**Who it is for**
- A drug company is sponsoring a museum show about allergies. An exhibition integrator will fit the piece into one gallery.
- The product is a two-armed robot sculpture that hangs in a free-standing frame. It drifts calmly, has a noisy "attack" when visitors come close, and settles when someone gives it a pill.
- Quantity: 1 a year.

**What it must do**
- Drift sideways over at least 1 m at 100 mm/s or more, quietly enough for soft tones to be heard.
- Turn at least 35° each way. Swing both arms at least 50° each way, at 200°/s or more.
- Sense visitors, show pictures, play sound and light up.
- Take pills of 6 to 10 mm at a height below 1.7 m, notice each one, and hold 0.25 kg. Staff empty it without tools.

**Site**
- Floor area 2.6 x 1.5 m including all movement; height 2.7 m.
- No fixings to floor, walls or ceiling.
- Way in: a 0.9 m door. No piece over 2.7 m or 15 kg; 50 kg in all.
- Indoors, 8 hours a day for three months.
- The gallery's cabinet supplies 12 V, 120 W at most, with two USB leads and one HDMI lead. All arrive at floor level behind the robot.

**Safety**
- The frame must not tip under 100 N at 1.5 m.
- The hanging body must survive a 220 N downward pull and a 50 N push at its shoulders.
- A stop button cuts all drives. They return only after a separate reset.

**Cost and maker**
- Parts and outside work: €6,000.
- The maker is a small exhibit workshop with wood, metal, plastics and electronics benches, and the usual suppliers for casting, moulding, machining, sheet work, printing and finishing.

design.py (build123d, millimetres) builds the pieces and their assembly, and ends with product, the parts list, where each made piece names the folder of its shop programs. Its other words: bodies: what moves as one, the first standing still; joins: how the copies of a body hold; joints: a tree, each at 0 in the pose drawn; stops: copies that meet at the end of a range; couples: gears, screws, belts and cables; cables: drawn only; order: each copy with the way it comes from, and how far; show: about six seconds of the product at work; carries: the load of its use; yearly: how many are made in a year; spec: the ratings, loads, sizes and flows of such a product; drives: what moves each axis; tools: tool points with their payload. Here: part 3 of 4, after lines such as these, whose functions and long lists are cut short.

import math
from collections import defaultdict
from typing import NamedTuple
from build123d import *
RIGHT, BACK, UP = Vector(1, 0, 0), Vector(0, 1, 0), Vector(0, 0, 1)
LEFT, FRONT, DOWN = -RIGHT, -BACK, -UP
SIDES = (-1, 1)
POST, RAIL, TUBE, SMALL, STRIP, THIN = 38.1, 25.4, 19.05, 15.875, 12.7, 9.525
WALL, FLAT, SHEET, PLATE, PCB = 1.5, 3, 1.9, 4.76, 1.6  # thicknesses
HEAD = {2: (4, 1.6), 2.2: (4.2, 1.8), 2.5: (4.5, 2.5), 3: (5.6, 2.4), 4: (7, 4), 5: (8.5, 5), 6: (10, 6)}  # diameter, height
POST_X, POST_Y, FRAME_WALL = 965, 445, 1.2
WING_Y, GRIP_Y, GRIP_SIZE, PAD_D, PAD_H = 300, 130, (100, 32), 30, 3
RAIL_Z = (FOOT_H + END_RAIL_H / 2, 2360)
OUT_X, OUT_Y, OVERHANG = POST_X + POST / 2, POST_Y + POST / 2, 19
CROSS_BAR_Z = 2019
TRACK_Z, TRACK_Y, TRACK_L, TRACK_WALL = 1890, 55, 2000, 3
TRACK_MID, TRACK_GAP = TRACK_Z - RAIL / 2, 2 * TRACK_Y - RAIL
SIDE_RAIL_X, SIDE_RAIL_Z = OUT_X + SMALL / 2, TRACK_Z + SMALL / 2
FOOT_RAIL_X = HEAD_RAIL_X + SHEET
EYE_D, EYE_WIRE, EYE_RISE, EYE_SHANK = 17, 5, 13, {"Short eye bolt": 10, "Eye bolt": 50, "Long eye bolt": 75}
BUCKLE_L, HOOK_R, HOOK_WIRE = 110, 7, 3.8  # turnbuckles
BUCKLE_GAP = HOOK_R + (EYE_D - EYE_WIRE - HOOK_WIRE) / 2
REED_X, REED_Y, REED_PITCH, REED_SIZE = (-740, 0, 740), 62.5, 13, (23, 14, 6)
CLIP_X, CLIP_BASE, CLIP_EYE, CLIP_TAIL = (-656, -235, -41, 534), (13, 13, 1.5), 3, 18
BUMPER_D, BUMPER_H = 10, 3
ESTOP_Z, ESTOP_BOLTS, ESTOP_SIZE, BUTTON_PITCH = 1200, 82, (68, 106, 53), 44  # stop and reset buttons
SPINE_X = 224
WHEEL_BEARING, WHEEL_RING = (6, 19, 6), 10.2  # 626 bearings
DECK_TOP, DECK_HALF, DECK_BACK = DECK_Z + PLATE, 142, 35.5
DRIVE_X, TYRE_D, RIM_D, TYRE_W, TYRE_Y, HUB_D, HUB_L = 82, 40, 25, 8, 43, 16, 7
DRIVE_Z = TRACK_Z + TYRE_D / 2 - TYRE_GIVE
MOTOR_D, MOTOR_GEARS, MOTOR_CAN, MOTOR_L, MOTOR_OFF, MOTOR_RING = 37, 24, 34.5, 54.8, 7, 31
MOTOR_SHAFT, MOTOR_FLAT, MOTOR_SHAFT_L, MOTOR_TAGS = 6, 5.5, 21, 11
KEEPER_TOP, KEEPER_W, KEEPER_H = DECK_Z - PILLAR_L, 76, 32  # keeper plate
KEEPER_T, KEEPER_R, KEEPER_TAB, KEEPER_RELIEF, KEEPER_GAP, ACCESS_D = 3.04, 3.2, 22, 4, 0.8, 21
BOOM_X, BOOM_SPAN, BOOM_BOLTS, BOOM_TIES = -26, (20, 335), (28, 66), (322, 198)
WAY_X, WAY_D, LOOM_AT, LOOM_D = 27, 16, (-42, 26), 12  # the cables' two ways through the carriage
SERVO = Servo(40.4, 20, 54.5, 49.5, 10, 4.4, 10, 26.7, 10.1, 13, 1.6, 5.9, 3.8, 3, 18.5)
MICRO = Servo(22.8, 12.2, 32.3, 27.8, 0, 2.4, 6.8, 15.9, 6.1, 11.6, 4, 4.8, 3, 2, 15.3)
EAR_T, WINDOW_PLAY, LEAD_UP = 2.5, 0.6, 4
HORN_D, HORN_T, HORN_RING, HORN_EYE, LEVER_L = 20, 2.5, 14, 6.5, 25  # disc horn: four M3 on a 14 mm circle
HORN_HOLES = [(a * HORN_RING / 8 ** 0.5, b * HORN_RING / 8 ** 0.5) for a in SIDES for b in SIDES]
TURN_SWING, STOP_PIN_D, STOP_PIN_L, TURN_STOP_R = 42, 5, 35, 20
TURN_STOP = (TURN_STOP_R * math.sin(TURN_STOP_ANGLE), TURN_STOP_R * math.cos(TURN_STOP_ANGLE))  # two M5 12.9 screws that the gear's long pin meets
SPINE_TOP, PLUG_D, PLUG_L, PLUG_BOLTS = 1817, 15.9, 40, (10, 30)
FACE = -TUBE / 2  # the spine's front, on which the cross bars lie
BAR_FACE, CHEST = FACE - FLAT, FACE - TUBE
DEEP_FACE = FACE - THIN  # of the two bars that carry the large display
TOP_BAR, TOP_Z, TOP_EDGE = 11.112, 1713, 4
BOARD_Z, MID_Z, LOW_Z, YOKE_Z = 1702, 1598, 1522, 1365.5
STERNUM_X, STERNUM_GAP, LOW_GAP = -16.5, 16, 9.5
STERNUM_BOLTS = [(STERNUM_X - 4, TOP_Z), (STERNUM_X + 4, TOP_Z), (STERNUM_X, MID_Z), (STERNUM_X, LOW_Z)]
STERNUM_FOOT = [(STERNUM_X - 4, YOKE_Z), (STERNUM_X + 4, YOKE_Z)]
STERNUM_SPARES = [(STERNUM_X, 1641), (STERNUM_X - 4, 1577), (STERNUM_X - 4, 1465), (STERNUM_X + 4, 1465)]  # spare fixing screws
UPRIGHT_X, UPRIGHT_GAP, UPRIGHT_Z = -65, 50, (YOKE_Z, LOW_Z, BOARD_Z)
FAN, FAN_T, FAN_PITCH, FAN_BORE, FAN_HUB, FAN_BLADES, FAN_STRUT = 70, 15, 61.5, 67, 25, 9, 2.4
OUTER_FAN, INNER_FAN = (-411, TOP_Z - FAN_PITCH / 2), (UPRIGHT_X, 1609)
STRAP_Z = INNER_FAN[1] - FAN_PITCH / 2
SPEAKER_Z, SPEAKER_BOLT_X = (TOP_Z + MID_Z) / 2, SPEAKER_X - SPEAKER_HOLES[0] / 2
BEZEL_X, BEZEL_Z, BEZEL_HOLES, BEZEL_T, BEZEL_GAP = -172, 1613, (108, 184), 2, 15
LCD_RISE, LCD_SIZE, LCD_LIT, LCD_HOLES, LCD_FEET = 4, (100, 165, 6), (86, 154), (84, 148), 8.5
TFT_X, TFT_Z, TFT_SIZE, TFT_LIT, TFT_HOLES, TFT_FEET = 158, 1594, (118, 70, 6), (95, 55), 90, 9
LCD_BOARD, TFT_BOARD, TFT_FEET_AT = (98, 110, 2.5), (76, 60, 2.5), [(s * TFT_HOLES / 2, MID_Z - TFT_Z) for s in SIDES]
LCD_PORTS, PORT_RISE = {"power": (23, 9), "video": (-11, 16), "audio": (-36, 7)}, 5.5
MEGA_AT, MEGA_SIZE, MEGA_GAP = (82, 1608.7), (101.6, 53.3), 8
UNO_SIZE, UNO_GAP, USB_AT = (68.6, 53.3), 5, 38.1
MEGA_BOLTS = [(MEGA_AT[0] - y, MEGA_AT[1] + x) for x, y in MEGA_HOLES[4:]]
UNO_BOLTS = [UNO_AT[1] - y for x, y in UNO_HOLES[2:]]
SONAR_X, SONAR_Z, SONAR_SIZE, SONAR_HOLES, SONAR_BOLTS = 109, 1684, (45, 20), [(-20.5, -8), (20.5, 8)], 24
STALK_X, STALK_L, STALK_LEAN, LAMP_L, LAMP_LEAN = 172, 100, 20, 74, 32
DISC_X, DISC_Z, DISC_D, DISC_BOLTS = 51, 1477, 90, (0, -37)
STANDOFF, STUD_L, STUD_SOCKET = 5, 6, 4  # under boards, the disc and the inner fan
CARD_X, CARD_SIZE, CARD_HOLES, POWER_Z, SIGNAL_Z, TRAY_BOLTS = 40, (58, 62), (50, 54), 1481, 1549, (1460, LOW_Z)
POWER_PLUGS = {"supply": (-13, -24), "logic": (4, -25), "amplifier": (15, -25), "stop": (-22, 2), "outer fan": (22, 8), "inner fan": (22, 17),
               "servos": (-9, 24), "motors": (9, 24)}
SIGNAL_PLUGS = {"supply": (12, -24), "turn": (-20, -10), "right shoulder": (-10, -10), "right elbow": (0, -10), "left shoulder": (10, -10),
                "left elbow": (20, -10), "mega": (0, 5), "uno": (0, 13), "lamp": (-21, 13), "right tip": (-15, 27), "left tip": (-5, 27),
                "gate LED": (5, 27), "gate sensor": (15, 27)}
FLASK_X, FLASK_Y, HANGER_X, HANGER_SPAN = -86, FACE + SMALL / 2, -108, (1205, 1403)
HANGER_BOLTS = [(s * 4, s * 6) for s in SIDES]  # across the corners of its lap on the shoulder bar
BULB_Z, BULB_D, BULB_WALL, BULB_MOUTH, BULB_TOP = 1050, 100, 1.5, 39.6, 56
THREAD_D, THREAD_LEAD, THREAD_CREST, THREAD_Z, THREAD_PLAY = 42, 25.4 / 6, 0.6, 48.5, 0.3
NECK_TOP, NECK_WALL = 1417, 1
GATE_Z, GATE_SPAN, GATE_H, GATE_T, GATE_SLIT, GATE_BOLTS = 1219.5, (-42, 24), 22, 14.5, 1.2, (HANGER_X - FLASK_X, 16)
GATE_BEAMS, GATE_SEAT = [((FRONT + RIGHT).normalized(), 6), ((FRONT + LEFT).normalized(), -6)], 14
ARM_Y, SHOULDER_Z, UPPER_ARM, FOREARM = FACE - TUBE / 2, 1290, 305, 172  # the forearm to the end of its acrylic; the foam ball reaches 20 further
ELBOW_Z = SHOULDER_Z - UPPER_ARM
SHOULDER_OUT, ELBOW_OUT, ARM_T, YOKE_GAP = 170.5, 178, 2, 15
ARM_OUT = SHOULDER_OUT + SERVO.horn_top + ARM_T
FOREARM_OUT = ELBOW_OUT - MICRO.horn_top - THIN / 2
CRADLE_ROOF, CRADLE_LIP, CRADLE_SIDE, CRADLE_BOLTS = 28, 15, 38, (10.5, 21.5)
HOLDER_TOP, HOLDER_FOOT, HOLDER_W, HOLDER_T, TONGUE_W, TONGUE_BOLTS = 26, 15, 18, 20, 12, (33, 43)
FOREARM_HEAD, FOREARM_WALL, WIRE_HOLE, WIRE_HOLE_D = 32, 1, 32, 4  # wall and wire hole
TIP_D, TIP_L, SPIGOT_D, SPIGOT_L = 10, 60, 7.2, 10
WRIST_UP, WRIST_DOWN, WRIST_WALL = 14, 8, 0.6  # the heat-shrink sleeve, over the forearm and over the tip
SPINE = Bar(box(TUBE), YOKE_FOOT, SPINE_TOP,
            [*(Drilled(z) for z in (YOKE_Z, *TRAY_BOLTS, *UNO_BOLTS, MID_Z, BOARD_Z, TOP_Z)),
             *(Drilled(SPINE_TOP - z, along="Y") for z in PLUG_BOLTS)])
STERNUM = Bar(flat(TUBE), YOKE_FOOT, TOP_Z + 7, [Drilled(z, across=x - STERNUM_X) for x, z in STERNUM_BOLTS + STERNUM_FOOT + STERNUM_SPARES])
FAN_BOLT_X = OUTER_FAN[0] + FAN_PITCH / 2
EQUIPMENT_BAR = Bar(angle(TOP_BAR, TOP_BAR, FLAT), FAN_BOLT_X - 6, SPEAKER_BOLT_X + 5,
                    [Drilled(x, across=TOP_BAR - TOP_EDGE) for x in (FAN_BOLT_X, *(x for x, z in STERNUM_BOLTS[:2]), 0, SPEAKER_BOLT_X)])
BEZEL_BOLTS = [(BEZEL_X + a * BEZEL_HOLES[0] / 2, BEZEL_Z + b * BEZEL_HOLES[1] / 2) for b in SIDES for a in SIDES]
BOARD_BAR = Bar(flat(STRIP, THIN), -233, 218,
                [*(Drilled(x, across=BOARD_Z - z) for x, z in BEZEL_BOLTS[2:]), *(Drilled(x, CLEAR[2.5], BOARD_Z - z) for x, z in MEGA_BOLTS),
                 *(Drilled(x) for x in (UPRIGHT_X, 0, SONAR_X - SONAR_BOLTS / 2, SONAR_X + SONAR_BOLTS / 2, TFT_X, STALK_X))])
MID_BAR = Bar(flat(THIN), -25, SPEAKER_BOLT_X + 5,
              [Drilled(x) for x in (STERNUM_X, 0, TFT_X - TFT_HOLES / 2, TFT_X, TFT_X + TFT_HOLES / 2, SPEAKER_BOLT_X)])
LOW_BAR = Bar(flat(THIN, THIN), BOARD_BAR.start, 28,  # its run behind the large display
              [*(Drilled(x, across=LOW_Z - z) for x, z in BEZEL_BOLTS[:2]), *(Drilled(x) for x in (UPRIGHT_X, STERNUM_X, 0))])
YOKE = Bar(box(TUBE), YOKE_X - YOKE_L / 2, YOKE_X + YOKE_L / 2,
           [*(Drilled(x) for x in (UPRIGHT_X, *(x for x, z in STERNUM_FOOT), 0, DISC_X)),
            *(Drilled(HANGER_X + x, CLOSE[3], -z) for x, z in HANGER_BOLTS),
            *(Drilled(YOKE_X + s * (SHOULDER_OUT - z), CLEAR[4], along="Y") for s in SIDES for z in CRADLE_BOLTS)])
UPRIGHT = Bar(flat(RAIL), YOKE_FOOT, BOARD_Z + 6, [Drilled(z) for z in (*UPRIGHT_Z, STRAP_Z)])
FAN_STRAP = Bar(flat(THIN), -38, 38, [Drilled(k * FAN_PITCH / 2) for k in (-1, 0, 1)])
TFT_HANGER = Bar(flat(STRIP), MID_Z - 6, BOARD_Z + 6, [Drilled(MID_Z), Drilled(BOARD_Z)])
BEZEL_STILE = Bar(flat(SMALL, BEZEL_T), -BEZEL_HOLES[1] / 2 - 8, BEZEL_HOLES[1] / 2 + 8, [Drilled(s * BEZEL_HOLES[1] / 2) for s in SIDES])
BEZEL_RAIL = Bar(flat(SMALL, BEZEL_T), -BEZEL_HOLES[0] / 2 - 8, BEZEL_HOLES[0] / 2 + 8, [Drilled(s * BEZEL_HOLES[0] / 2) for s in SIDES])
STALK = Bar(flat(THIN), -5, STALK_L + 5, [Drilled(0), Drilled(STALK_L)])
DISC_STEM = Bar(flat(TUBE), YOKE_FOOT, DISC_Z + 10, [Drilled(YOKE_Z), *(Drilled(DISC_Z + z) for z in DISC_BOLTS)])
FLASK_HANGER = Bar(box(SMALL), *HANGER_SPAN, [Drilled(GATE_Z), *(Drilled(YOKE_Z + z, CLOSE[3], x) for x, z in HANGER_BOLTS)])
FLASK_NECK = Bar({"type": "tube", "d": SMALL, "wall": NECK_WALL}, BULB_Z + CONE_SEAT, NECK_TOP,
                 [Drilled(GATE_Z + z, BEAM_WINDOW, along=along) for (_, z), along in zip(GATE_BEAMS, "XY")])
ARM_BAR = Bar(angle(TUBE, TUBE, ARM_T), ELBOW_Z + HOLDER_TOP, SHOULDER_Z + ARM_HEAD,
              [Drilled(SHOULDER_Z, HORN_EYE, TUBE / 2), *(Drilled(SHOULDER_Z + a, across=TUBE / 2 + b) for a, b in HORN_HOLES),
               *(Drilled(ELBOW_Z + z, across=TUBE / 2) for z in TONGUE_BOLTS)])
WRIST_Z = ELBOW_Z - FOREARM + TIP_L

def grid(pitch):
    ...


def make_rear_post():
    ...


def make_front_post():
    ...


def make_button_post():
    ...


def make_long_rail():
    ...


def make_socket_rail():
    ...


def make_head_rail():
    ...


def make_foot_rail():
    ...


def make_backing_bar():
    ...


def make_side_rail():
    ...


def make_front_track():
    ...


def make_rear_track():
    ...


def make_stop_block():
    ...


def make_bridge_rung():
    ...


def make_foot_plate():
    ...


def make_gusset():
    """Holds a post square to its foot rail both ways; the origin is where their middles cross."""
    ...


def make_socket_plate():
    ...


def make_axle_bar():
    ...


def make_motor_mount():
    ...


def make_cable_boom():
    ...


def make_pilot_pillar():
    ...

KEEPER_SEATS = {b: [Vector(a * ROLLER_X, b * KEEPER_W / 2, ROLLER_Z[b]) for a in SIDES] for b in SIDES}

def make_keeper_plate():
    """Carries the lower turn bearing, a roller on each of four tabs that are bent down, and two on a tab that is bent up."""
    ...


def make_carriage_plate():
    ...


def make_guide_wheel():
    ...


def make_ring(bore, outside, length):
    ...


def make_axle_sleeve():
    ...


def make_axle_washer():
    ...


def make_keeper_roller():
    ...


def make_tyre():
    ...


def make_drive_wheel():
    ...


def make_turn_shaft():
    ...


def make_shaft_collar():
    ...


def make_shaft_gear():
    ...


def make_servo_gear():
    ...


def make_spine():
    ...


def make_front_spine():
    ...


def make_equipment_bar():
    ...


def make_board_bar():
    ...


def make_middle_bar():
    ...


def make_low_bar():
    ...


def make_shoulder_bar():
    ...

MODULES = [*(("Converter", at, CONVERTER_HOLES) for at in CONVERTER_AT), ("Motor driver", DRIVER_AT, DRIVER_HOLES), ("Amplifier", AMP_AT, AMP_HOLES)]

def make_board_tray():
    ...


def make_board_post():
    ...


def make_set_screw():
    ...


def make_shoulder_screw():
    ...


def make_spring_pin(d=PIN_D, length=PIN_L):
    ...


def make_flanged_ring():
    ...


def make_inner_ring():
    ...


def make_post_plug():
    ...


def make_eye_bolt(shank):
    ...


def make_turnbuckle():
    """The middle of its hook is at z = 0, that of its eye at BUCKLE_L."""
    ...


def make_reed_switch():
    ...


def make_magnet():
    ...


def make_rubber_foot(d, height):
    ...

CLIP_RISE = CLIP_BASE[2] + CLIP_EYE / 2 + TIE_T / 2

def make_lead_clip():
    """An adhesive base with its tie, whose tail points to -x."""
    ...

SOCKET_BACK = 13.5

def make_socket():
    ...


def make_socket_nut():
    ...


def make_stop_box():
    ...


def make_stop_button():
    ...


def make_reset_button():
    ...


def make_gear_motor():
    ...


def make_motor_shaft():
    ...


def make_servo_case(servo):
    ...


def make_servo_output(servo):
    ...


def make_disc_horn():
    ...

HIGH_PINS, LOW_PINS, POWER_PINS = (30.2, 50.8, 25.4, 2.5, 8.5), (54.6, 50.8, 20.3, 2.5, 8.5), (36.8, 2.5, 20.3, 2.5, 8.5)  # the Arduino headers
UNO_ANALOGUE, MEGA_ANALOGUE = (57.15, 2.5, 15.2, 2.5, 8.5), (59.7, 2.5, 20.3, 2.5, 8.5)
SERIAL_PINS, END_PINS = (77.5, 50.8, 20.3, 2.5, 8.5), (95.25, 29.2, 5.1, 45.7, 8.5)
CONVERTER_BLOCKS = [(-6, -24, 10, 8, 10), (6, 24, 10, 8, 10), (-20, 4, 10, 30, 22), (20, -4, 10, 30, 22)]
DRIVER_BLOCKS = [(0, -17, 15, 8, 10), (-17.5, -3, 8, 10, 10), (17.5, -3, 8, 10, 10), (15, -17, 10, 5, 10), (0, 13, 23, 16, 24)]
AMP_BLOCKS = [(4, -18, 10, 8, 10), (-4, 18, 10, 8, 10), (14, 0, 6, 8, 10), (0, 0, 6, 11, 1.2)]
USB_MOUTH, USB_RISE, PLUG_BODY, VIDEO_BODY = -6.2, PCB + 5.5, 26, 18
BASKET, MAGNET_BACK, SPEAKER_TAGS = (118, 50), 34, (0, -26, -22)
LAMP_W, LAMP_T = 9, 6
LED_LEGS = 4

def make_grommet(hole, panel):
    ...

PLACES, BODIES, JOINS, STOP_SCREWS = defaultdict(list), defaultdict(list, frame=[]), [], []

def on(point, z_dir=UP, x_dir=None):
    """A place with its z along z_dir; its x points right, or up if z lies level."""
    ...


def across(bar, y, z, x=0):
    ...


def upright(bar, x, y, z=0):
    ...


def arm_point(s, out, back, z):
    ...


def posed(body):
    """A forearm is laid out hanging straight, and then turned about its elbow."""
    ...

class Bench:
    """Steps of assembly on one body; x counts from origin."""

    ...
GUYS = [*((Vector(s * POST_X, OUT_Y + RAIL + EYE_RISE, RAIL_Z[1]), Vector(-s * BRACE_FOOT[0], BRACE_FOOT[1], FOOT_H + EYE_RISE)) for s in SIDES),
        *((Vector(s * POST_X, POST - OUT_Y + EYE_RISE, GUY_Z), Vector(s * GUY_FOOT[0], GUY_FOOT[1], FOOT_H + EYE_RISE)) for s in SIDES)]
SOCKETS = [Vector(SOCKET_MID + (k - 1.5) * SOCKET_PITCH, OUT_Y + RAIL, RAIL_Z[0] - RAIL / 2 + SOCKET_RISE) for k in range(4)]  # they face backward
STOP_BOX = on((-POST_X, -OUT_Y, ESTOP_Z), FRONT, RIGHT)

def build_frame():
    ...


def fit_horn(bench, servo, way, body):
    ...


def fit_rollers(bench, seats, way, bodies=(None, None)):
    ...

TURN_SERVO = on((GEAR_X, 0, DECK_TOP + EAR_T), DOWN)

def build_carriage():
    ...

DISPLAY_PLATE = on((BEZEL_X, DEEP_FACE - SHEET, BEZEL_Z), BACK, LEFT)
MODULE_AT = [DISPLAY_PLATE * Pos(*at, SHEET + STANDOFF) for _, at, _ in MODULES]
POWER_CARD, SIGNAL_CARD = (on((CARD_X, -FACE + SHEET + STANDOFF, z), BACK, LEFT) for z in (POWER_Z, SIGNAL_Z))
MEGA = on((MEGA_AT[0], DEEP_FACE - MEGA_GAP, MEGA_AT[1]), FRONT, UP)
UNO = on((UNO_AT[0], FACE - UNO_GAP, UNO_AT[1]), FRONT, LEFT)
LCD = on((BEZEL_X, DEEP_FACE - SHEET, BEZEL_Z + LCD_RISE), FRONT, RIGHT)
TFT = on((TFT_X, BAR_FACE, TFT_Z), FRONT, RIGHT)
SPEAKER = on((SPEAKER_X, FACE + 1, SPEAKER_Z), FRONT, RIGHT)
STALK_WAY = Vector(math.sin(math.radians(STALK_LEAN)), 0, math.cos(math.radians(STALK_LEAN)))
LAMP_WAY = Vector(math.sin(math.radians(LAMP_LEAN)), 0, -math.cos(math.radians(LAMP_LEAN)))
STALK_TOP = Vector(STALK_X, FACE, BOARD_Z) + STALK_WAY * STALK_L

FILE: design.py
STRAP_FACE = FACE + UPRIGHT_GAP - FLAT


def lcd_port(name):
    return (LCD * Pos(-LCD_SIZE[0] / 2, LCD_PORTS[name][0], PORT_RISE)).position


def build_display():
    display = Bench("large display", "torso")
    display.put("Display plate", DISPLAY_PLATE)
    for (piece, _, holes), at in zip(MODULES, MODULE_AT):
        seats = [(at * Pos(x, y, -STANDOFF)).position for x, y in holes]
        display.posts(seats)
        display.unit({piece: None, f"{piece} parts": None}, at, BACK)
        display.screws(3, 5, [p + BACK * (STANDOFF + PCB) for p in seats], BACK)
    panel, _ = display.unit({"Large display": None, "Large screen": None}, LCD, FRONT)
    display.screws(3, 8, [(BEZEL_X + x, DEEP_FACE, BEZEL_Z + LCD_RISE + z) for x, z in grid(LCD_HOLES)], BACK)
    JOINS.append([display.put("Video plug", on(lcd_port("video"), LEFT), LEFT, 12), panel, "press"])  # plugged in
    return display

def build_torso():
    torso = Bench("torso", "torso")
    bar_y, deep_y, behind = FACE - FLAT / 2, FACE - THIN / 2, FACE + FLAT / 2

    # The cross bars are bolted to the front spine, and that ladder to the spine
    torso.put("Front spine", upright(STERNUM, STERNUM_X, CHEST - FLAT / 2))
    torso.screws(3, 8, [(x, CHEST - FLAT, z) for x, z in STERNUM_SPARES], FRONT, FLAT)
    torso.put("Shoulder bar", across(YOKE, ARM_Y, YOKE_Z), BACK)
    torso.spacers(3, STERNUM_GAP, [(x, (CHEST + BAR_FACE - STERNUM_GAP) / 2, z) for x, z in STERNUM_BOLTS[:-1]], BACK)
    torso.spacers(3, LOW_GAP, [(STERNUM_X, (CHEST + DEEP_FACE - LOW_GAP) / 2, LOW_Z)], BACK)
    torso.put("Equipment bar", across(EQUIPMENT_BAR, FACE, TOP_Z - TOP_EDGE + TOP_BAR), BACK)
    torso.put("Middle bar", across(MID_BAR, bar_y, MID_Z), BACK)
    torso.put("Low bar", across(LOW_BAR, deep_y, LOW_Z), BACK)
    torso.screws(3, 30, [(x, CHEST - FLAT, z) for x, z in STERNUM_BOLTS + STERNUM_FOOT], FRONT, FLAT + TUBE)
    torso.put("Spine", upright(SPINE, 0, 0), BACK)
    torso.put("Board bar", across(BOARD_BAR, deep_y, BOARD_Z), RIGHT, 260)
    torso.screws(3, 30, [(0, BAR_FACE, z) for z in (MID_Z, TOP_Z)], FRONT, FLAT + TUBE)
    torso.screws(3, 35, [(0, DEEP_FACE, BOARD_Z)], FRONT, THIN + TUBE)
    torso.screws(3, 45, [(0, CHEST, YOKE_Z)], FRONT, 2 * TUBE)

    tray = Bench("board tray", "torso")
    tray.put("Board tray", on((0, -FACE, POWER_Z), BACK, LEFT))
    for piece, at in (("Power board", POWER_CARD), ("Signal board", SIGNAL_CARD)):
        seats = [(at * Pos(x, y, -STANDOFF)).position for x, y in grid(CARD_HOLES)]
        tray.posts(seats)
        tray.put(piece, at, BACK)
        tray.screws(3, 5, [p + BACK * (STANDOFF + PCB) for p in seats], BACK)

    torso.put("Disc stem", upright(DISC_STEM, DISC_X, behind), BACK)
    torso.screws(3, 30, [(DISC_X, CHEST, YOKE_Z)], FRONT, TUBE + FLAT)
    torso.spacers(3, STANDOFF, [(DISC_X, FACE, DISC_Z + z) for z in DISC_BOLTS], FRONT)
    torso.put("Name disc", on((DISC_X, FACE - STANDOFF, DISC_Z), FRONT, RIGHT), FRONT)
    torso.screws(3, 16, [(DISC_X, FACE - STANDOFF - SHEET, DISC_Z + z) for z in DISC_BOLTS], FRONT, SHEET + STANDOFF + FLAT)
    torso.take(tray, BACK)
    torso.screws(3, 30, [(0, FACE, TRAY_BOLTS[0])], FRONT, TUBE + SHEET)
    torso.screws(3, 40, [(0, DEEP_FACE, LOW_Z)], FRONT, THIN + TUBE + SHEET)

    # Controllers and the sonar
    torso.spacers(3, UNO_GAP, [(0, FACE, z) for z in UNO_BOLTS], FRONT)
    uno = torso.unit({"Uno": None, "Uno parts": None}, UNO, FRONT)
    torso.screws(3, 35, [(0, FACE - UNO_GAP - PCB, z) for z in UNO_BOLTS], FRONT, PCB + UNO_GAP + TUBE + SHEET)
    torso.spacers(2.5, MEGA_GAP, [(x, DEEP_FACE, z) for x, z in MEGA_BOLTS], FRONT)  # an M3 head has no room between the Mega's headers
    mega = torso.unit({"Mega": None, "Mega parts": None}, MEGA, FRONT)
    torso.screws(2.5, 25, [(x, DEEP_FACE - MEGA_GAP - PCB, z) for x, z in MEGA_BOLTS], FRONT, PCB + MEGA_GAP + THIN)
    for at, way, (_, socket) in ((UNO, RIGHT, uno), (MEGA, DOWN, mega)):
        JOINS.append([torso.put("USB plug", at * on((USB_MOUTH, USB_AT, USB_RISE), LEFT), way, 12), socket, "press"])  # plugged in
    sonar = Bench("sonar", "torso")
    sonar.put("Sonar plate", on((SONAR_X, FACE + SHEET, SONAR_Z), FRONT, RIGHT))
    sonar.spacers(2, 3, [(SONAR_X + x, FACE, SONAR_Z + z) for x, z in SONAR_HOLES], FRONT)
    sonar.unit({"Sonar": None, "Sonar parts": None}, on((SONAR_X, FACE - 3, SONAR_Z), FRONT, RIGHT), FRONT)
    sonar.screws(2, 12, [(SONAR_X + x, FACE - 3 - PCB, SONAR_Z + z) for x, z in SONAR_HOLES], FRONT, PCB + 3 + SHEET)
    torso.take(sonar, BACK)
    torso.screws(3, 20, [(SONAR_X + s * SONAR_BOLTS / 2, DEEP_FACE, BOARD_Z) for s in SIDES], FRONT, THIN + SHEET)

    # Small display, stalk, speaker and the outer fan
    torso.put("Display hanger", upright(TFT_HANGER, TFT_X, behind), BACK)
    torso.screws(3, 12, [(TFT_X, BAR_FACE, MID_Z)], FRONT, 2 * FLAT)
    torso.screws(3, 20, [(TFT_X, DEEP_FACE, BOARD_Z)], FRONT, THIN + FLAT)
    torso.unit({"Small display": None, "Small screen": None}, TFT, FRONT)
    torso.screws(3, 8, [(TFT_X + s * TFT_HOLES / 2, FACE, MID_Z) for s in SIDES], BACK)
    torso.put("Stalk", on(Vector(STALK_X, behind, BOARD_Z) + STALK_WAY * STALK.start, STALK_WAY, FRONT), BACK)
    torso.screws(3, 20, [(STALK_X, DEEP_FACE, BOARD_Z)], FRONT, THIN + FLAT)
    torso.put("LED bar", on(STALK_TOP, FRONT, LAMP_WAY), FRONT)
    torso.screws(3, 14, [STALK_TOP + FRONT * LAMP_T], FRONT, LAMP_T + FLAT)
    torso.unit({"Speaker basket": None, "Speaker cone": None}, SPEAKER, BACK)
    torso.screws(3, 12, [(SPEAKER_BOLT_X, BAR_FACE, z) for z in (MID_Z, TOP_Z)], FRONT, FLAT + 1)
    torso.unit({"Fan frame": None, "Fan rotor": "outer fan"}, on((OUTER_FAN[0], FACE + FAN_T, OUTER_FAN[1]), FRONT, RIGHT), BACK)
    torso.screws(3, 25, [(FAN_BOLT_X, BAR_FACE, TOP_Z)], FRONT, FLAT + FAN_T, "nut")

    # Rear upright with the inner fan
    rear = Bench("rear upright", "torso")
    fan_seats = [Vector(UPRIGHT_X + s * FAN_PITCH / 2, STRAP_FACE, STRAP_Z) for s in SIDES]
    rear.put("Rear upright", upright(UPRIGHT, UPRIGHT_X, behind + UPRIGHT_GAP))
    rear.put("Fan strap", across(FAN_STRAP, bar_y + UPRIGHT_GAP, STRAP_Z, UPRIGHT_X), FRONT)
    rear.screws(3, 12, [(UPRIGHT_X, STRAP_FACE, STRAP_Z)], FRONT, 2 * FLAT)
    rear.spacers(3, STANDOFF, fan_seats, FRONT)
    rear.unit({"Fan frame": None, "Fan rotor": "inner fan"}, on((INNER_FAN[0], STRAP_FACE - STANDOFF, INNER_FAN[1]), FRONT, RIGHT), FRONT)
    rear.screws(3, 30, [p + FRONT * (STANDOFF + FAN_T) for p in fan_seats], FRONT, FAN_T + STANDOFF + FLAT)
    torso.several("Standoff M3x50", [on((UPRIGHT_X, FACE, z), BACK) for z in UPRIGHT_Z], BACK)
    torso.screws(3, 25, [(UPRIGHT_X, CHEST, YOKE_Z)], FRONT)
    torso.screws(3, 16, [(UPRIGHT_X, DEEP_FACE, z) for z in UPRIGHT_Z[1:]], FRONT)
    torso.take(rear, BACK)
    torso.screws(3, 8, [(UPRIGHT_X, FACE + UPRIGHT_GAP + FLAT, z) for z in UPRIGHT_Z], BACK)

    # Large display; the bezel's four bolts also hold it to the board bar and the low bar
    torso.take(build_display(), FRONT)
    bezel = DEEP_FACE - SHEET - BEZEL_GAP
    torso.spacers(3, BEZEL_GAP, [(x, DEEP_FACE - SHEET, z) for x, z in BEZEL_BOLTS], FRONT)
    torso.several("Bezel stile", [upright(BEZEL_STILE, x, bezel - BEZEL_T / 2, BEZEL_Z) for x, z in BEZEL_BOLTS[:2]], FRONT)
    torso.several("Bezel rail", [across(BEZEL_RAIL, bezel - 1.5 * BEZEL_T, z, BEZEL_X) for x, z in BEZEL_BOLTS[::2]], FRONT)
    torso.screws(3, 35, [(x, bezel - 2 * BEZEL_T, z) for x, z in BEZEL_BOLTS], FRONT, 2 * BEZEL_T + BEZEL_GAP + SHEET + THIN)

    for s, side in zip(SIDES, ("left", "right")):
        bolts = [arm_point(s, SHOULDER_OUT - z, 0, YOKE_Z - TUBE / 2) for z in CRADLE_BOLTS]
        torso.spacers(4, YOKE_GAP, bolts, DOWN)
        torso.put("Shoulder bracket", on(arm_point(s, SHOULDER_OUT, 0, SHOULDER_Z), LEFT * s, UP), DOWN)
        torso.screws(4, 45, [p + UP * TUBE for p in bolts], UP, TUBE + YOKE_GAP + SHEET, "head")
        fit_arm(torso, s, side)
    return torso


ARM_TIES, FOREARM_TIES = {"left": (1178, 1134, 1094), "right": (1134,)}, {"left": 966, "right": 966}


def fit_arm(torso, s, side):
    out, upper, lower = RIGHT * s, f"{side} upper arm", f"{side} forearm"
    servo = on(arm_point(s, SHOULDER_OUT, 0, SHOULDER_Z), out, DOWN)
    torso.unit({"Servo case": None, "Servo output": upper}, servo, out)
    torso.screws(3, 10, [(servo * Pos(x, y, EAR_T)).position for x, y in SERVO.holes], out, EAR_T + SHEET, "head")
    fit_horn(torso, servo, out, upper)

    arm = Bench(upper, upper)
    corner, legs = arm_point(s, ARM_OUT, -TUBE / 2, 0), RIGHT if s < 0 else BACK
    bar = arm.put(f"{side.title()} upper arm", on(corner + UP * ARM_BAR.start, UP, legs))
    micro = on(arm_point(s, ELBOW_OUT, 0, ELBOW_Z), -out, DOWN)
    arm.put("Elbow block", micro, DOWN)
    arm.screws(3, 20, [arm_point(s, ARM_OUT, 0, ELBOW_Z + z) for z in TONGUE_BOLTS], out, ARM_OUT - ELBOW_OUT, "nut")
    arm.unit({"Micro servo case": None, "Micro servo output": lower}, micro, FRONT * s)
    arm.several("Tapping screw", [micro * Pos(x, y, EAR_T) for x, y in MICRO.holes], -out, 12)
    arm.put("Lever horn", micro, -out, 6, lower)

    forearm = Bench(lower, lower)
    wrist = arm_point(s, FOREARM_OUT, 0, WRIST_Z)
    tip = forearm.put("Light tip", on(wrist))
    JOINS.append([forearm.put("Tip LED", on(wrist + UP * (1 - WRIST_DOWN), DOWN, BACK)), tip, "glue"])
    sleeve = forearm.put("Wrist sleeve", on(wrist))
    tube = forearm.put("Forearm", on(wrist, UP, -out))
    JOINS.extend([[sleeve, tip, "glue"], [sleeve, tube, "glue"]])
    JOINS.append([forearm.put("Foam ball", on(wrist + DOWN * TIP_L), DOWN, 40), tip, "glue"])
    JOINS.append([forearm.put("Forearm grommet", on(wrist + UP * WIRE_HOLE - out * THIN / 2, out), -out, 10), tube, "snap"])
    forearm.tie("Forearm tie", on(arm_point(s, FOREARM_OUT, 0, FOREARM_TIES[side]), DOWN * s, -out), tube)
    arm.take(forearm, -out)
    arm.screws(2, 14, [arm_point(s, FOREARM_OUT - THIN / 2, 0, ELBOW_Z)], -out, body=lower)
    arm.screws(2, 12, [arm_point(s, FOREARM_OUT - THIN / 2, 0, ELBOW_Z + LEVER_L)], -out, body=lower)
    for z in ARM_TIES[side]:
        arm.tie("Arm tie", on(corner + UP * z, DOWN * s, -out), bar)
    torso.take(arm, out, 5)
    torso.screws(3, 6, [(servo * Pos(x, y, SERVO.horn_top + ARM_T)).position for x, y in HORN_HOLES], out, body=upper)


def fit_flask(bench):
    bench.put("Flask hanger", upright(FLASK_HANGER, HANGER_X, FLASK_Y), BACK)
    bench.screws(3, 40, [(HANGER_X + x, CHEST, YOKE_Z + z) for x, z in HANGER_BOLTS], FRONT, TUBE + SMALL)
    flask, centre, gate = Bench("flask", "torso"), Vector(FLASK_X, FLASK_Y, BULB_Z), Vector(FLASK_X, FLASK_Y, GATE_Z)
    cone = flask.put("Flask cone", on(centre))
    neck = flask.put("Flask neck", on((FLASK_X, FLASK_Y, FLASK_NECK.start), UP, GATE_BEAMS[0][0]))
    clamp = bench.put("Gate clamp", on(gate), DOWN)
    insert = bench.put("Insert M3", on(gate + BACK * GATE_T, BACK), BACK, 6)
    bench.take(flask, DOWN, 230)
    bench.screws(3, 8, [gate + BACK * GATE_T], BACK, washers="head")
    JOINS.extend([[neck, cone, "glue"], [insert, clamp, "press"], [clamp, neck, "clamp"]])
    for beam, z in GATE_BEAMS:
        for way, piece in ((beam, "Gate LED"), (-beam, "Gate sensor")):
            JOINS.append([bench.put(piece, on(gate + UP * z + way * (GATE_SEAT + 1), -way), way), clamp, "glue"])
    bench.screws(3, 35, [gate + RIGHT * x + FRONT * GATE_T for x in GATE_BOLTS], FRONT, 2 * GATE_T, "head nut")
    bench.put("Flask bulb", on(centre), DOWN, 3 * THREAD_LEAD)
    bench.steps[-1].update(lead=THREAD_LEAD, at=list(centre + RIGHT * SPINE_X))
    JOINS.append([bench.put("Funnel", on((FLASK_X, FLASK_Y, NECK_TOP))), neck, "rests"])


# The bundle rises behind the crossed wires and leans on them, out of the arms' reach
RISER = [(-107, 478, 270), (-109, 515, 432), (-121, 548, 630), (-123, 568, 840), (-130, 573, 1100), (-134, 568, 1250), (-138, 559, 1430),
         (-144, 541, 1620), (-146, 520, 1800)]
BAR_TIES, LOOP_END_Z, LEAD_TIE_Z, SPINE_TIE_Z = (-126, -92), 1612, 1490, 1434
# Ties that hold the stop loop and the reed switches' lead to the frame: piece, tube, its depth, place
STOP_TIES = [*(("Post tie", "Button post-1", POST, on((-POST_X, -POST_Y, z), DOWN)) for z in (1000, 660, 320)),
             *(("Foot tie", "Foot rail-1", TUBE, on((-FOOT_RAIL_X, s * GRIP_Y, RAIL_Z[0]), BACK)) for s in SIDES),
             *(("Rail tie", "Socket rail-1", RAIL, on((x, OUT_Y + RAIL / 2, RAIL_Z[0]), RIGHT)) for x in (-860, -300))]
REED_TIES = [("Rail tie", "Long rail-1", RAIL, on((x, OUT_Y + RAIL / 2, CROSS_BAR_Z), RIGHT, DOWN)) for x in (-915, -200)]


def build_all():
    robot = Bench("robot", "carriage")
    robot.steps = build_frame().steps
    robot.take(build_carriage(), UP, 130)
    fit_rollers(robot, KEEPER_SEATS[-1], FRONT)
    fit_rollers(robot, KEEPER_SEATS[1], BACK, ("left pinch wheel", "right pinch wheel"))
    robot.body = "torso"
    robot.take(build_torso(), DOWN)
    # Two cap screws at 1.2 N m draw the spine's walls tight onto the shaft's plug, through close holes in it
    seats = [Vector(-TUBE / 2, 0, SPINE_TOP - z) for z in PLUG_BOLTS]
    robot.several("Cap screw M3x25", [on(p, LEFT) for p in seats], LEFT, 26)
    robot.nuts(3, [p + RIGHT * TUBE for p in seats], RIGHT, 7, True)
    fit_flask(robot)
    robot.tie("Upright tie", on((UPRIGHT_X, FACE + UPRIGHT_GAP, LOOP_END_Z)), "Rear upright-1")
    robot.tie("Lead tie", on((UPRIGHT_X, FACE + UPRIGHT_GAP, LEAD_TIE_Z)), "Rear upright-1")
    robot.tie("Spine tie", on((0, 0, SPINE_TIE_Z)), "Spine-1")
    robot.body = "carriage"
    for y in BOOM_TIES:
        robot.tie("Boom tie", on((BOOM_X, y, DECK_TOP + STRIP / 2), BACK), "Cable boom-1")
    robot.body, robot.origin = "frame", Pos()
    for piece, tube, _, at in STOP_TIES + REED_TIES:
        robot.tie(piece, at, tube)
    for x in BAR_TIES:
        robot.tie("Bar tie", on((x, OUT_Y + RAIL / 2, CROSS_BAR_Z), LEFT + FRONT, RIGHT + FRONT), "Long rail-1")
    for below, point in zip(RISER, RISER[1:]):
        along = (Vector(point) - Vector(below)).normalized()
        robot.tie("Bundle tie", on(point, along, BACK.cross(along)))
    return robot.steps


ORDER = build_all()


# ---- Cables. A point may come with its direction; at a terminal that is the way out of it
def marked(point):
    return point if isinstance(point, tuple) and len(point) == 2 else (point, None)


def via(body, *points):
    shift = RIGHT * (0 if body == "frame" else SPINE_X)
    return [(body, (posed(body) * Pos(p)).position + shift, way and terminal(posed(body), p, way)[1]) for p, way in map(marked, points)]


def cable(d, finish, *runs):
    knots = [knot for run in runs for knot in run]
    through = []
    for k, (body, at, way) in enumerate(knots):
        if way is None:
            before, after = at - knots[k - 1][1], knots[k + 1][1] - at
            way = before.normalized() * after.length + after.normalized() * before.length
        way = way.normalized() * (-1 if k == len(knots) - 1 else 1)
        through.append([body, [round(v, 2) for v in at], [round(v, 4) for v in way]])
    return {"d": d, "finish": finish, "through": through}


def lead(d, finish, *points):
    return cable(d, finish, via("torso", *points))


def wires(d, finishes, apart, *runs):
    """Single wires side by side, one for each finish; each ends on a pin of its own."""
    knots = [knot for run in runs for knot in run]
    gaps = [RIGHT * 1.25, *[(RIGHT + BACK + UP) * 0.4 * d] * (len(knots) - 2), apart * 1.25]
    return [cable(d, finish, [(body, at + gap * (len(finishes) - 1 - 2 * k), way) for (body, at, way), gap in zip(knots, gaps)])
            for k, finish in enumerate(finishes)]


def strand(points, radius, start, twist=80):
    """One cable of a bundle that is twisted round these points."""
    line, ways = zip(*((Vector(p), way) for p, way in map(marked, points)))
    knots, aside = [], (line[1] - line[0]).cross(BACK)
    for k, (point, way) in enumerate(zip(line, ways)):
        along = (way or line[min(k + 1, len(line) - 1)] - line[max(k - 1, 0)]).normalized()
        aside = (aside - along * aside.dot(along)).normalized()
        knots.append((point + aside.rotate(Axis((0, 0, 0), along), start + k * twist) * radius, way))
    return knots


def terminal(place, at, way=UP):
    point = (place * Pos(at)).position
    return point, (place * Pos(Vector(at) + way)).position - point


def power(name):
    return terminal(POWER_CARD, (*POWER_PLUGS[name], PCB))


def signal(name):
    return terminal(SIGNAL_CARD, (*SIGNAL_PLUGS[name], PCB))


def header(place, block):
    return terminal(place, (*block[:2], PCB + block[4]))


def servo_lead(place, servo):
    return terminal(place, (servo.axis, 0, LEAD_UP - servo.down), RIGHT)


def guy_wire(top, low):
    """From the turnbuckle to the upper eye; the two that cross pass side by side."""
    up, aside = (top - low).normalized(), BACK * math.copysign(1, top.X)
    return cable(2, "stainless steel", via("frame", (low + aside + up * (BUCKLE_GAP + BUCKLE_L + HOOK_R + HOOK_WIRE / 2), up),
                                           (top + aside - up * (EYE_D + EYE_WIRE) / 2, -up)))


BLACK, BLUE, VIOLET, RED, WHITE = "black rubber", "#1c3f8f plastic", "#3a2cc4 plastic", "#a3263c plastic", "white plastic"
# The travel's loop, from the cross bar to the boom's end: 1.1 m of cable for a span of 0.74 m at most
HANG = [(-114, 448, 1900), (-87, 442, 1762), (-60, 434, 1642), ((-46, 420, 1525), Vector(0.4, -0.2, -1))]
RISE = [((-100, 378, 1524), Vector(0.8, -0.2, 1)), (-53, 364, 1673), ((BOOM_X - 2, 360, 1875), UP)]
UNDER_BOOM = [*(((BOOM_X, y, DECK_TOP - 9), FRONT) for y in BOOM_TIES), ((-38, 160, 1875), Vector(-0.15, 0, -1))]
# The turn's loop, from the boom to the rear upright: 0.5 m of cable for a span of 0.38 m at most
LOOP = [((-62, 150, 1600), DOWN), ((UPRIGHT_X, 102, 1550), FRONT), ((UPRIGHT_X, 54, LOOP_END_Z), UP)]
MOTOR_LOOM = [(-100, 52, 1620), (-66, 60, 1720), (-44, 30, 1850), (*LOOM_AT, 1876), (*LOOM_AT, 1902), (*LOOM_AT, 1930), (-38, 23, 1958),
              (-12, 16, 1977), (17, 8, 1963), (WAY_X, 3, 1934), (WAY_X, 2, 1917)]
BAR_Y, OVER_R = OUT_Y + RAIL / 2, 25
SIX_VOLTS, FIVE_VOLTS, DRIVER, AMPLIFIER = MODULE_AT


def riser(socket, start, x):
    """From a socket up the twisted bundle and over the cross bar."""
    return via("frame", (SOCKETS[socket] + FRONT * SOCKET_BACK, FRONT), (SOCKETS[socket] + Vector(0, -45, 35), UP),
               *strand(RISER, 4.6, start), ((x - 4, BAR_Y + OVER_R, CROSS_BAR_Z), UP),
               ((x, BAR_Y, CROSS_BAR_Z + OVER_R), FRONT), ((x + 4, BAR_Y - OVER_R, CROSS_BAR_Z), DOWN))


def loop(start, first=0):
    """The two loops that give the travel and the turn their slack."""
    knots = strand(HANG + RISE + UNDER_BOOM + LOOP, 5, start, 20)
    return via("frame", *knots[first:len(HANG)]) + via("carriage", *knots[len(HANG):-len(LOOP)]) + via("torso", *knots[-len(LOOP):])


def tied(ties):
    return [terminal(at, (0, depth / 2 + 2, 0)) for _, _, depth, at in ties]


def down_spine(x, y):
    """Through the tie on the spine, which takes the pull off the plugs."""
    return [(x, y + 16, SPINE_TIE_Z + 36), ((x, y, SPINE_TIE_Z), DOWN)]


def down_upright(y):
    return (UPRIGHT_X + RAIL / 2 + 2.5, FACE + UPRIGHT_GAP + y, LEAD_TIE_Z), DOWN


def reed(k, s):
    return (REED_X[k] + s * REED_SIZE[0] / 2, REED_Y + 7.5, TRACK_Z + 3), RIGHT * s


def reed_link(k):
    """From one switch to the next on its left, through the clips on the back of the track."""
    y = TRACK_Y + RAIL / 2 + CLIP_RISE
    clips = [((x, y, TRACK_MID), LEFT) for x in reversed(CLIP_X) if REED_X[k - 1] < x < REED_X[k]]
    return cable(2.5, BLACK, via("frame", reed(k, -1), *clips, reed(k - 1, 1)))


def motor_tag(s, k):
    return (s * DRIVE_X + k * MOTOR_TAGS, DECK_BACK - MOTOR_L - 4.5, DRIVE_Z - MOTOR_OFF - 1.5), DOWN


def driver_out(block, k):
    x, y, _, _, high = DRIVER_BLOCKS[block]
    return terminal(DRIVER, (x, y + 2.5 * k, PCB + high))


def under_ties(s, side, back):
    return [(arm_point(s, ARM_OUT - TUBE - 2.2, back - TUBE / 2, z), DOWN) for z in ARM_TIES[side]]


def elbow_lead(s):
    """Down the front of the elbow block and up into its slot."""
    end = servo_lead(on(arm_point(s, ELBOW_OUT, 0, ELBOW_Z), LEFT * s, DOWN), MICRO)
    return [(end[0] + Vector(0, -22, -6), DOWN), (end[0] + Vector(0, -11, -17), BACK), (end[0] + DOWN * 6, UP), end]


def tip_lead(s, side):
    """Down the forearm, through its grommet and onto the LED's legs."""
    wall, hole = FOREARM_OUT - THIN / 2, WRIST_Z + WIRE_HOLE
    return via(f"{side} forearm", (arm_point(s, wall - 1.4, 0, FOREARM_TIES[side]), DOWN),
               *((arm_point(s, wall - 5, 0, hole + z), DOWN) for z in (36, 16, 4.5)),
               *((arm_point(s, wall + k, 0, hole), RIGHT * s) for k in (-0.5, 1.5)),
               (arm_point(s, wall + 5.5, 0, hole - 4), DOWN), (arm_point(s, FOREARM_OUT, 0, WRIST_Z + SPIGOT_L), DOWN),
               (arm_point(s, FOREARM_OUT, 0, WRIST_Z + 1 - WRIST_DOWN + LED_LEGS), UP))


def shoulder_lead(s):
    return servo_lead(on(arm_point(s, SHOULDER_OUT, 0, SHOULDER_Z), RIGHT * s, DOWN), SERVO)


def gate_wires(name, s, *way):
    """Two wires from the board and a link, which put the gate's two LEDs (s = 1) or two sensors (s = -1) in series."""
    gate, (socket, out) = Vector(FLASK_X, FLASK_Y, GATE_Z), signal(name)
    outer, inner = ([(gate + beam * s * (GATE_SEAT + 1 + LED_LEGS) + UP * (z + k * math.copysign(1.25, z)), beam * s) for beam, z in GATE_BEAMS]
                    for k in (1, -1))
    link = lead(1.1, BLUE, inner[0], *((at + beam * 4 + FRONT * s * 7, FRONT * s * k) for (at, beam), k in zip(inner, (1, -1))), inner[1])
    return [link, *(lead(1.1, BLUE, (socket + RIGHT * 1.25 * k, out), *[(Vector(p) + RIGHT * 0.6 * k, along) for p, along in map(marked, way)],
                         at + beam * 11 + UP * 12, (at, beam))
                    for (at, beam), k in zip(outer, (1, -1)))]


USB_END = (USB_MOUTH - PLUG_BODY, USB_AT, USB_RISE)
CABLES = [
    *(guy_wire(top, low) for top, low in GUYS),
    # Safety lanyard from the spine to the carriage
    cable(1.5, "stainless steel", via("torso", ((0, 1.2 - FACE, TOP_Z + 3), UP), (2, 26, 1775)),
          via("carriage", (8, 32, 1850), ((TURN_STOP[0], TURN_STOP[1] + HEAD[5][0] / 2, KEEPER_TOP - KEEPER_T - 1), BACK))),
    # 12 V, two USB leads and video, from the sockets
    cable(7, BLACK, riser(0, 0, BAR_TIES[0] - 6), loop(0),
          via("torso", ((-27, 66, 1641), RIGHT), ((2, 74, 1608), DOWN), (22, 78, 1545), (92, 72, 1526), (157, 66, 1513), (205, 66, 1468),
              (218, 66, 1426), (199, 66, 1388), (151, 66, 1375), (105, 50, 1394), (64, 24, 1406), (32, 15, 1404), ((4.5, 13.5, SPINE_TIE_Z), UP),
              (-6, 42, 1470), (16, 72, 1470), (46, 64, 1461), power("supply"))),
    cable(4.5, BLUE, riser(1, 90, BAR_TIES[0]), loop(65),
          via("torso", (-40, 62, 1662), (20, 50, 1688), (85, 36, 1676), (112, 22, 1630), (116, 0, 1560), (100, -34, 1548), (62, -38, 1554),
              terminal(MEGA, USB_END, LEFT))),
    cable(4.5, BLUE, riser(2, 270, BAR_TIES[0] + 5), loop(180),
          via("torso", (-44, 56, 1668), (20, 42, 1694), (90, 42, 1682), (138, 36, 1630), (140, 18, 1565), (125, -14, 1546),
              terminal(UNO, USB_END, LEFT))),
    cable(5.5, BLACK, riser(3, 180, BAR_TIES[1]), via("frame", (-74, 440, 1897), (-72, 432, 1790)), loop(120, 2),
          via("torso", (-72, 60, 1660), (-120, 56, 1684), (-215, 36, 1660), (-266, 2, 1622), (lcd_port("video") + LEFT * VIDEO_BODY, LEFT))),
    # Stop loop, and the reed switches in a chain
    cable(3.5, BLACK, via("frame", terminal(STOP_BOX, (0, -ESTOP_SIZE[1] / 2 - 16, 14), FRONT), *tied(STOP_TIES[:3]), (-944, -468, 130),
                          (-930, -420, 72), (-958, -225, 45), *tied(STOP_TIES[3:5]), (-958, 225, 40), (-922, 420, 40), *tied(STOP_TIES[5:]),
                          (-200, 452, 110), *strand(RISER, 5.8, 135),
                          ((-143, BAR_Y + OVER_R, CROSS_BAR_Z), UP), ((-146, BAR_Y, CROSS_BAR_Z + OVER_R), FRONT),
                          ((-136, BAR_Y - OVER_R, CROSS_BAR_Z), DOWN)), loop(235),
          via("torso", (-45, 52, 1645), (-12, 56, 1615), (0, 60, 1520), (42, 56, 1480), power("stop"))),
    reed_link(2),
    reed_link(1),
    cable(3, BLACK, via("frame", reed(0, -1), ((-950, 71, TRACK_Z + 3), LEFT), (-980, 95, 1907), ((-SIDE_RAIL_X, 150, 1908), BACK),
                        ((-SIDE_RAIL_X, 440, 1908), BACK), (-984, 469, 1925), (-974, 468, 1975), (-950, 491, 2006), *tied(REED_TIES),
                        (-166, 496, 2029), ((-153, BAR_Y, 2041), FRONT), (-141, 452, 2015)), loop(285),
          via("torso", (-45, 52, 1670), (20, 30, 1680), (70, 4, 1684), (87, -24, 1696), (80, -48, 1701), (62, -53, 1704),
              header(MEGA, END_PINS))),
    # From the power board
    lead(4, BLACK, power("servos"), (30, 44, 1508), (-60, 56, 1520), (-118, 46, 1580), (-137, 26, 1620), header(SIX_VOLTS, CONVERTER_BLOCKS[0])),
    lead(3.5, BLACK, power("motors"), (14, 38, 1510), (-60, 28, 1514), (-125, 30, 1535), header(DRIVER, DRIVER_BLOCKS[0])),
    lead(2.5, BLACK, power("logic"), (20, 42, 1466), (-25, 28, 1512), (-110, 20, 1518), (-172, 36, 1580), header(FIVE_VOLTS, CONVERTER_BLOCKS[0])),
    lead(2.5, BLACK, power("amplifier"), (10, 34, 1466), (-25, 20, 1510), (-110, 12, 1518), (-182, 24, 1542), header(AMPLIFIER, AMP_BLOCKS[0])),
    *wires(1.2, (RED, BLACK), BACK, via("torso", power("outer fan"), (4, 34, 1500), (-40, 24, 1548), (-110, 26, 1566), (-170, 40, 1640),
                                        (-238, 30, 1659), (-285, 20, 1646), (-339, 10, 1629), ((OUTER_FAN[0] + FAN / 2, 3, 1657), RIGHT))),
    *wires(1.2, (RED, BLACK), BACK, via("torso", power("inner fan"), (6, 36, 1512), (-14, 32, 1570), ((INNER_FAN[0] + FAN / 2, 30, 1588), RIGHT))),
    # From the converters
    lead(4, BLACK, header(SIX_VOLTS, CONVERTER_BLOCKS[1]), (-132, 28, 1672), (-60, 28, 1662), (-14, 34, 1630), (-4, 42, 1560), (14, 42, 1530),
         signal("supply")),
    lead(3.5, WHITE, header(FIVE_VOLTS, CONVERTER_BLOCKS[1]), (-208, 30, 1655), (-218, 26, 1580), (-238, 6, 1560), (-260, -6, 1580), (-264, -14, 1616),
         (-244, -24, 1638), (lcd_port("power"), LEFT)),
    *wires(1.4, (RED, BLACK), RIGHT, via("torso", header(FIVE_VOLTS, CONVERTER_BLOCKS[1]), (-190, 22, 1682), (-110, 16, 1686), (-60, 6, 1690),
                                         (0, 16, 1684), (80, 12, 1660), (132, 0, 1630), terminal(TFT, (-20, 21, TFT_FEET - TFT_BOARD[2]), DOWN))),
    # Sound
    lead(2, BLACK, (lcd_port("audio"), LEFT), (-240, -14, 1580), (-228, 12, 1578), header(AMPLIFIER, AMP_BLOCKS[2])),
    *wires(1.5, (BLACK, BLACK), RIGHT, via("torso", header(AMPLIFIER, AMP_BLOCKS[1]), (-176, 28, 1602), (-112, 24, 1604), (-90, 8, 1602),
                                           (-20, 13, 1605), (30, 13, 1605), (120, 2, 1600), (245, 10, 1600), (282, 30, 1618),
                                           terminal(SPEAKER, SPEAKER_TAGS, DOWN))),

    # From the controllers
    lead(2.5, BLACK, header(MEGA, HIGH_PINS), ((23, -46, 1638), LEFT), ((14, -36, 1636), BACK), (16, 15, 1612), (30, 40, 1570), signal("mega")),
    lead(2.5, BLACK, header(MEGA, LOW_PINS), ((23, -46, 1663), LEFT), ((14, -36, 1662), BACK), (12, 14, 1656), (-60, 12, 1652),
         (-112, 28, 1646), (-150, 32, 1575), header(DRIVER, DRIVER_BLOCKS[3])),
    lead(2.5, VIOLET, header(MEGA, SERIAL_PINS), (48, -50, 1682), (84, -42, 1670), (100, -6, 1656), (124, 0, 1626),
         terminal(TFT, (-28, 21, TFT_FEET - TFT_BOARD[2]), DOWN)),
    *(lead(2, finish, header(MEGA, pins), (90, -48, z), (106 + 2 * s, -28, z),
           ((SONAR_X + 2 * s, FACE - 3 - PCB - 1.5, SONAR_Z - SONAR_SIZE[1] / 2), DOWN))
      for finish, pins, s, z in ((BLACK, MEGA_ANALOGUE, -1, 1661), (BLUE, POWER_PINS, 1, 1653))),
    lead(2.5, RED, header(UNO, HIGH_PINS), (50, -36, 1530), (76, -22, 1526), (82, 15, 1530), (62, 42, 1554), signal("uno")),
    lead(1.2, BLUE, header(UNO, UNO_ANALOGUE), (20, -33, 1582), (70, -30, 1584), (80, 0, 1582), (72, 36, 1574), signal("uno")),
    # Travel motors
    *(cable(2, finish, via("torso", driver_out(block, k), turn, *strand(MOTOR_LOOM, 1.4, start)[:2]),
            via("carriage", *strand(MOTOR_LOOM, 1.4, start)[2:], *below, motor_tag(s, k)))
      for finish, block, s, k, start, turn, below in (
          (RED, 1, -1, -1, 0, (-120, 30, 1584), [(22, -12, 1896), (-10, -28, 1894), ((-82, -27, 1889), LEFT)]),
          (BLACK, 1, -1, 1, 120, (-120, 28, 1592), [(24, -16, 1898), (-10, -31, 1896), ((-60, -28, 1891), LEFT)]),
          (BLACK, 2, 1, 1, 240, (-150, 30, 1586), [(32, -10, 1898), (50, -29, 1890), ((82, -27, 1889), RIGHT)]))),
    cable(2, RED, via("torso", driver_out(2, -1), (-158, 32, 1595), (-125, 28, 1700), (-93, 18, 1722), (-58, 16, 1736), (-30, 16, 1767),
                      (-8, 18, 1814)), via("carriage", (20, 9, 1852), ((WAY_X + 2, 2, KEEPER_TOP), UP), (41, -16, 1894), (58, -27, 1887),
                                           motor_tag(1, -1))),
    # Servos
    cable(3.5, VIOLET, via("torso", signal("turn"), (76, 40, 1556), (96, 28, 1660), (130, 16, 1712), (120, 14, 1736), (86, 10, 1757), (36, 2, 1782),
                           (21, -2, 1820)), via("carriage", ((WAY_X - 1, -3, KEEPER_TOP - 8), UP), ((WAY_X - 1, -3.5, DECK_TOP + 4), UP),
                                                (10, -2, 1956), servo_lead(TURN_SERVO, SERVO))),
    lead(3, BLUE, signal("left shoulder"), (16, 48, 1524), *down_spine(-2, 11.6), (-16, 30, 1348), (-48, 26, 1278), (-86, 26, 1233), (-128, 16, 1231),
         (-161, -10, 1252), shoulder_lead(-1)),
    lead(3, BLUE, signal("right shoulder"), (34, 52, 1522), *down_spine(-6, 11.6), (-32, 22, 1400), (-48, 16, 1358), (-44, 14, 1310), (-7, 12, 1272),
         (48, 10, 1265), (78, 5, 1241), (106, -5, 1214), (124, -16, 1245), shoulder_lead(1)),
    *wires(1.4, [VIOLET] * 3, RIGHT * 0.56,
           via("torso", signal("left elbow"), (2, 50, 1550), (-36, 50, 1545), down_upright(2.3), (-36, 52, 1424), (-56, 58, 1398), (-91, 52, 1401),
               (-140, 30, 1376), (-162, 15, 1326), (-182, 8, 1254)),
           via("left upper arm", *under_ties(-1, "left", 2.4), (-194, -33, 1074), (-206, -33, 1048), (-203, -35, 1015), *elbow_lead(-1))),
    *wires(1.4, [VIOLET] * 3, RIGHT * 0.56,
           via("torso", signal("right elbow"), (22, 58, 1520), *down_spine(-5, 16), (-21, 40, 1347), (-9, 35, 1213), (6, 30, 1152), (42, 25, 1198),
               (51, 22, 1268), (82, 18, 1307), (126, 14, 1323), (164, 10, 1314), (182, 4, 1279)),
           via("right upper arm", (168, -2, 1236), (143, -20, 1180), *under_ties(1, "right", 2.4), (150, -33, 1114), (166, -33, 1086),
               (156, -34, 1040), *elbow_lead(1))),
    # Lights and the pill gate
    *wires(1.1, (VIOLET, BLUE), BACK, via("torso", signal("left tip"), (20, 48, 1578), (-38, 54, 1556), down_upright(6), (-39, 55, 1426),
                                          (-58, 60, 1402), (-92, 54, 1405), (-150, 24, 1372), (-205, 2, 1369), (-228, 2, 1349), (-214, 8, 1314),
                                          (-187, 10, 1258)), via("left upper arm", *under_ties(-1, "left", 5.5), (-188, -28, 1045),
                                                  (-171, -28, 1005)), tip_lead(-1, "left")),
    *wires(1.1, (VIOLET, BLUE), BACK, via("torso", signal("right tip"), (46, 56, 1555), *down_spine(5, 20.5), (22, 40, 1347), (14, 45, 1244),
                                          (-3, 56, 1180), (5, 40, 1162), (27, 36, 1229), (48, 28, 1271), (80, 20, 1311), (126, 16, 1327),
                                          (167, 12, 1317), (186, 6, 1279)), via("right upper arm", (170, 1, 1234), (143, -16, 1180),
                                                  *under_ties(1, "right", 5.5), (147, -27, 1060), (126, -28, 1010)), tip_lead(1, "right")),
    lead(2, BLACK, signal("lamp"), (74, 42, 1545), (84, 50, 1490), (104, 50, 1471), (144, 40, 1465), (184, 30, 1484), (221, 20, 1547),
         (234, 16, 1626), (225, 10, 1713), (222, 6, 1760), (STALK_TOP + LAMP_WAY * 28, BACK)),
    *gate_wires("gate LED", 1, (22, 60, 1555), *down_spine(0, 20), (-14, 34, 1348), (-46, 22, 1284), (-76, -18, 1254)),
    *gate_wires("gate sensor", -1, (14, 56, 1555), *down_spine(-5, 21), (-18, 35, 1350), (-50, 34, 1284), (-76, 24, 1254)),
]


def copies(name, piece):
    return [at * piece for at in PLACES[name]]


if __name__ == "__main__":
    assembly = Compound(children=[
        *copies("Foot rail", make_foot_rail()),  # Foot rail
        *copies("Backing bar", make_backing_bar()),  # Backing bar
        *copies("Foot plate", make_foot_plate()),  # Foot plate
        *copies("Floor pad", make_rubber_foot(PAD_D, PAD_H)),  # Floor pad
        *copies("Gusset", make_gusset()),  # Gusset
        *copies("Button post", make_button_post()),  # Button post
        *copies("Post plug", make_post_plug()),  # Post plug
        *copies("Rear post", make_rear_post()),  # Rear post
        *copies("Head rail", make_head_rail()),  # Head rail
        *copies("Side rail", make_side_rail()),  # Side rail
        *copies("Eye bolt", make_eye_bolt(EYE_SHANK["Eye bolt"])),  # Eye bolt
        *copies("Long eye bolt", make_eye_bolt(EYE_SHANK["Long eye bolt"])),  # Long eye bolt
        *copies("Short eye bolt", make_eye_bolt(EYE_SHANK["Short eye bolt"])),  # Short eye bolt
        *copies("Socket rail", make_socket_rail()),  # Socket rail
        *copies("Front post", make_front_post()),  # Front post
        *copies("Long rail", make_long_rail()),  # Long rail
        *copies("Turnbuckle", make_turnbuckle()),  # Turnbuckle
        *copies("Socket plate", make_socket_plate()),  # Socket plate
        *copies("Power socket", make_socket()),  # Power socket
        *copies("USB socket", make_socket()),  # USB socket
        *copies("Video socket", make_socket()),  # Video socket
        *copies("Socket nut", make_socket_nut()),  # Socket nut
        *copies("Stop box", make_stop_box()),  # Stop box
        *copies("Stop button", make_stop_button()),  # Stop button
        *copies("Reset button", make_reset_button()),  # Reset button
        *copies("Front track", make_front_track()),  # Front track
        *copies("Rear track", make_rear_track()),  # Rear track
        *copies("Bridge rung", make_bridge_rung()),  # Bridge rung
        *copies("Lead clip", make_lead_clip()),  # Lead clip
        *copies("Reed switch", make_reed_switch()),  # Reed switch
        *copies("Stop block", make_stop_block()),  # Stop block
        *copies("Bumper", make_rubber_foot(BUMPER_D, BUMPER_H)),  # Bumper
        *copies("Carriage plate", make_carriage_plate()),  # Carriage plate
        *copies("Magnet", make_magnet()),  # Magnet
        *copies("Plate grommet", make_grommet(WAY_D, PLATE)),  # Plate grommet
        *copies("Small plate grommet", make_grommet(LOOM_D, PLATE)),  # Small plate grommet
        *copies("Turn bearing outer", make_flanged_ring()),  # Turn bearing outer
        *copies("Turn bearing inner", make_inner_ring()),  # Turn bearing inner
        *copies("Servo case", make_servo_case(SERVO)),  # Servo case
        *copies("Servo output", make_servo_output(SERVO)),  # Servo output
        *copies("Disc horn", make_disc_horn()),  # Disc horn
        *copies("Servo gear", make_servo_gear()),  # Servo gear
        *copies("Axle bar", make_axle_bar()),  # Axle bar
        *copies("Cable boom", make_cable_boom()),  # Cable boom
        *copies("Pilot pillar", make_pilot_pillar()),  # Pilot pillar
        *copies("Keeper plate", make_keeper_plate()),  # Keeper plate
        *copies("Keeper grommet", make_grommet(WAY_D, KEEPER_T)),  # Keeper grommet
        *copies("Small keeper grommet", make_grommet(LOOM_D, KEEPER_T)),  # Small keeper grommet
        *copies("Turn shaft", make_turn_shaft()),  # Turn shaft
        *copies("Shaft gear", make_shaft_gear()),  # Shaft gear
        *copies("Stop pin", make_spring_pin(STOP_PIN_D, STOP_PIN_L)),  # Stop pin
        *copies("Shaft collar", make_shaft_collar()),  # Shaft collar
        *copies("Spring pin", make_spring_pin()),  # Spring pin
        *copies("Motor mount", make_motor_mount()),  # Motor mount
        *copies("Gear motor", make_gear_motor()),  # Gear motor
        *copies("Motor shaft", make_motor_shaft()),  # Motor shaft
        *copies("Drive wheel", make_drive_wheel()),  # Drive wheel
        *copies("Set screw", make_set_screw()),  # Set screw
        *copies("Tyre", make_tyre()),  # Tyre
        *copies("Guide wheel", make_guide_wheel()),  # Guide wheel
        *copies("Wheel bearing outer", make_ring(WHEEL_RING + 0.1, *WHEEL_BEARING[1:])),  # Wheel bearing outer
        *copies("Wheel bearing inner", make_ring(WHEEL_BEARING[0], WHEEL_RING, WHEEL_BEARING[2])),  # Wheel bearing inner
        *copies("Axle sleeve", make_axle_sleeve()),  # Axle sleeve
        *copies("Axle washer", make_axle_washer()),  # Axle washer
        *copies("Keeper roller", make_keeper_roller()),  # Keeper roller
        *copies("Shoulder screw", make_shoulder_screw()),  # Shoulder screw
        *copies("Front spine", make_front_spine()),  # Front spine
        *copies("Shoulder bar", make_shoulder_bar()),  # Shoulder bar
        *copies("Equipment bar", make_equipment_bar()),  # Equipment bar
        *copies("Middle bar", make_middle_bar()),  # Middle bar
        *copies("Low bar", make_low_bar()),  # Low bar
        *copies("Spine", make_spine()),  # Spine
        *copies("Board bar", make_board_bar()),  # Board bar
        *copies("Board tray", make_board_tray()),  # Board tray
        *copies("Board post", make_board_post()),  # Board post
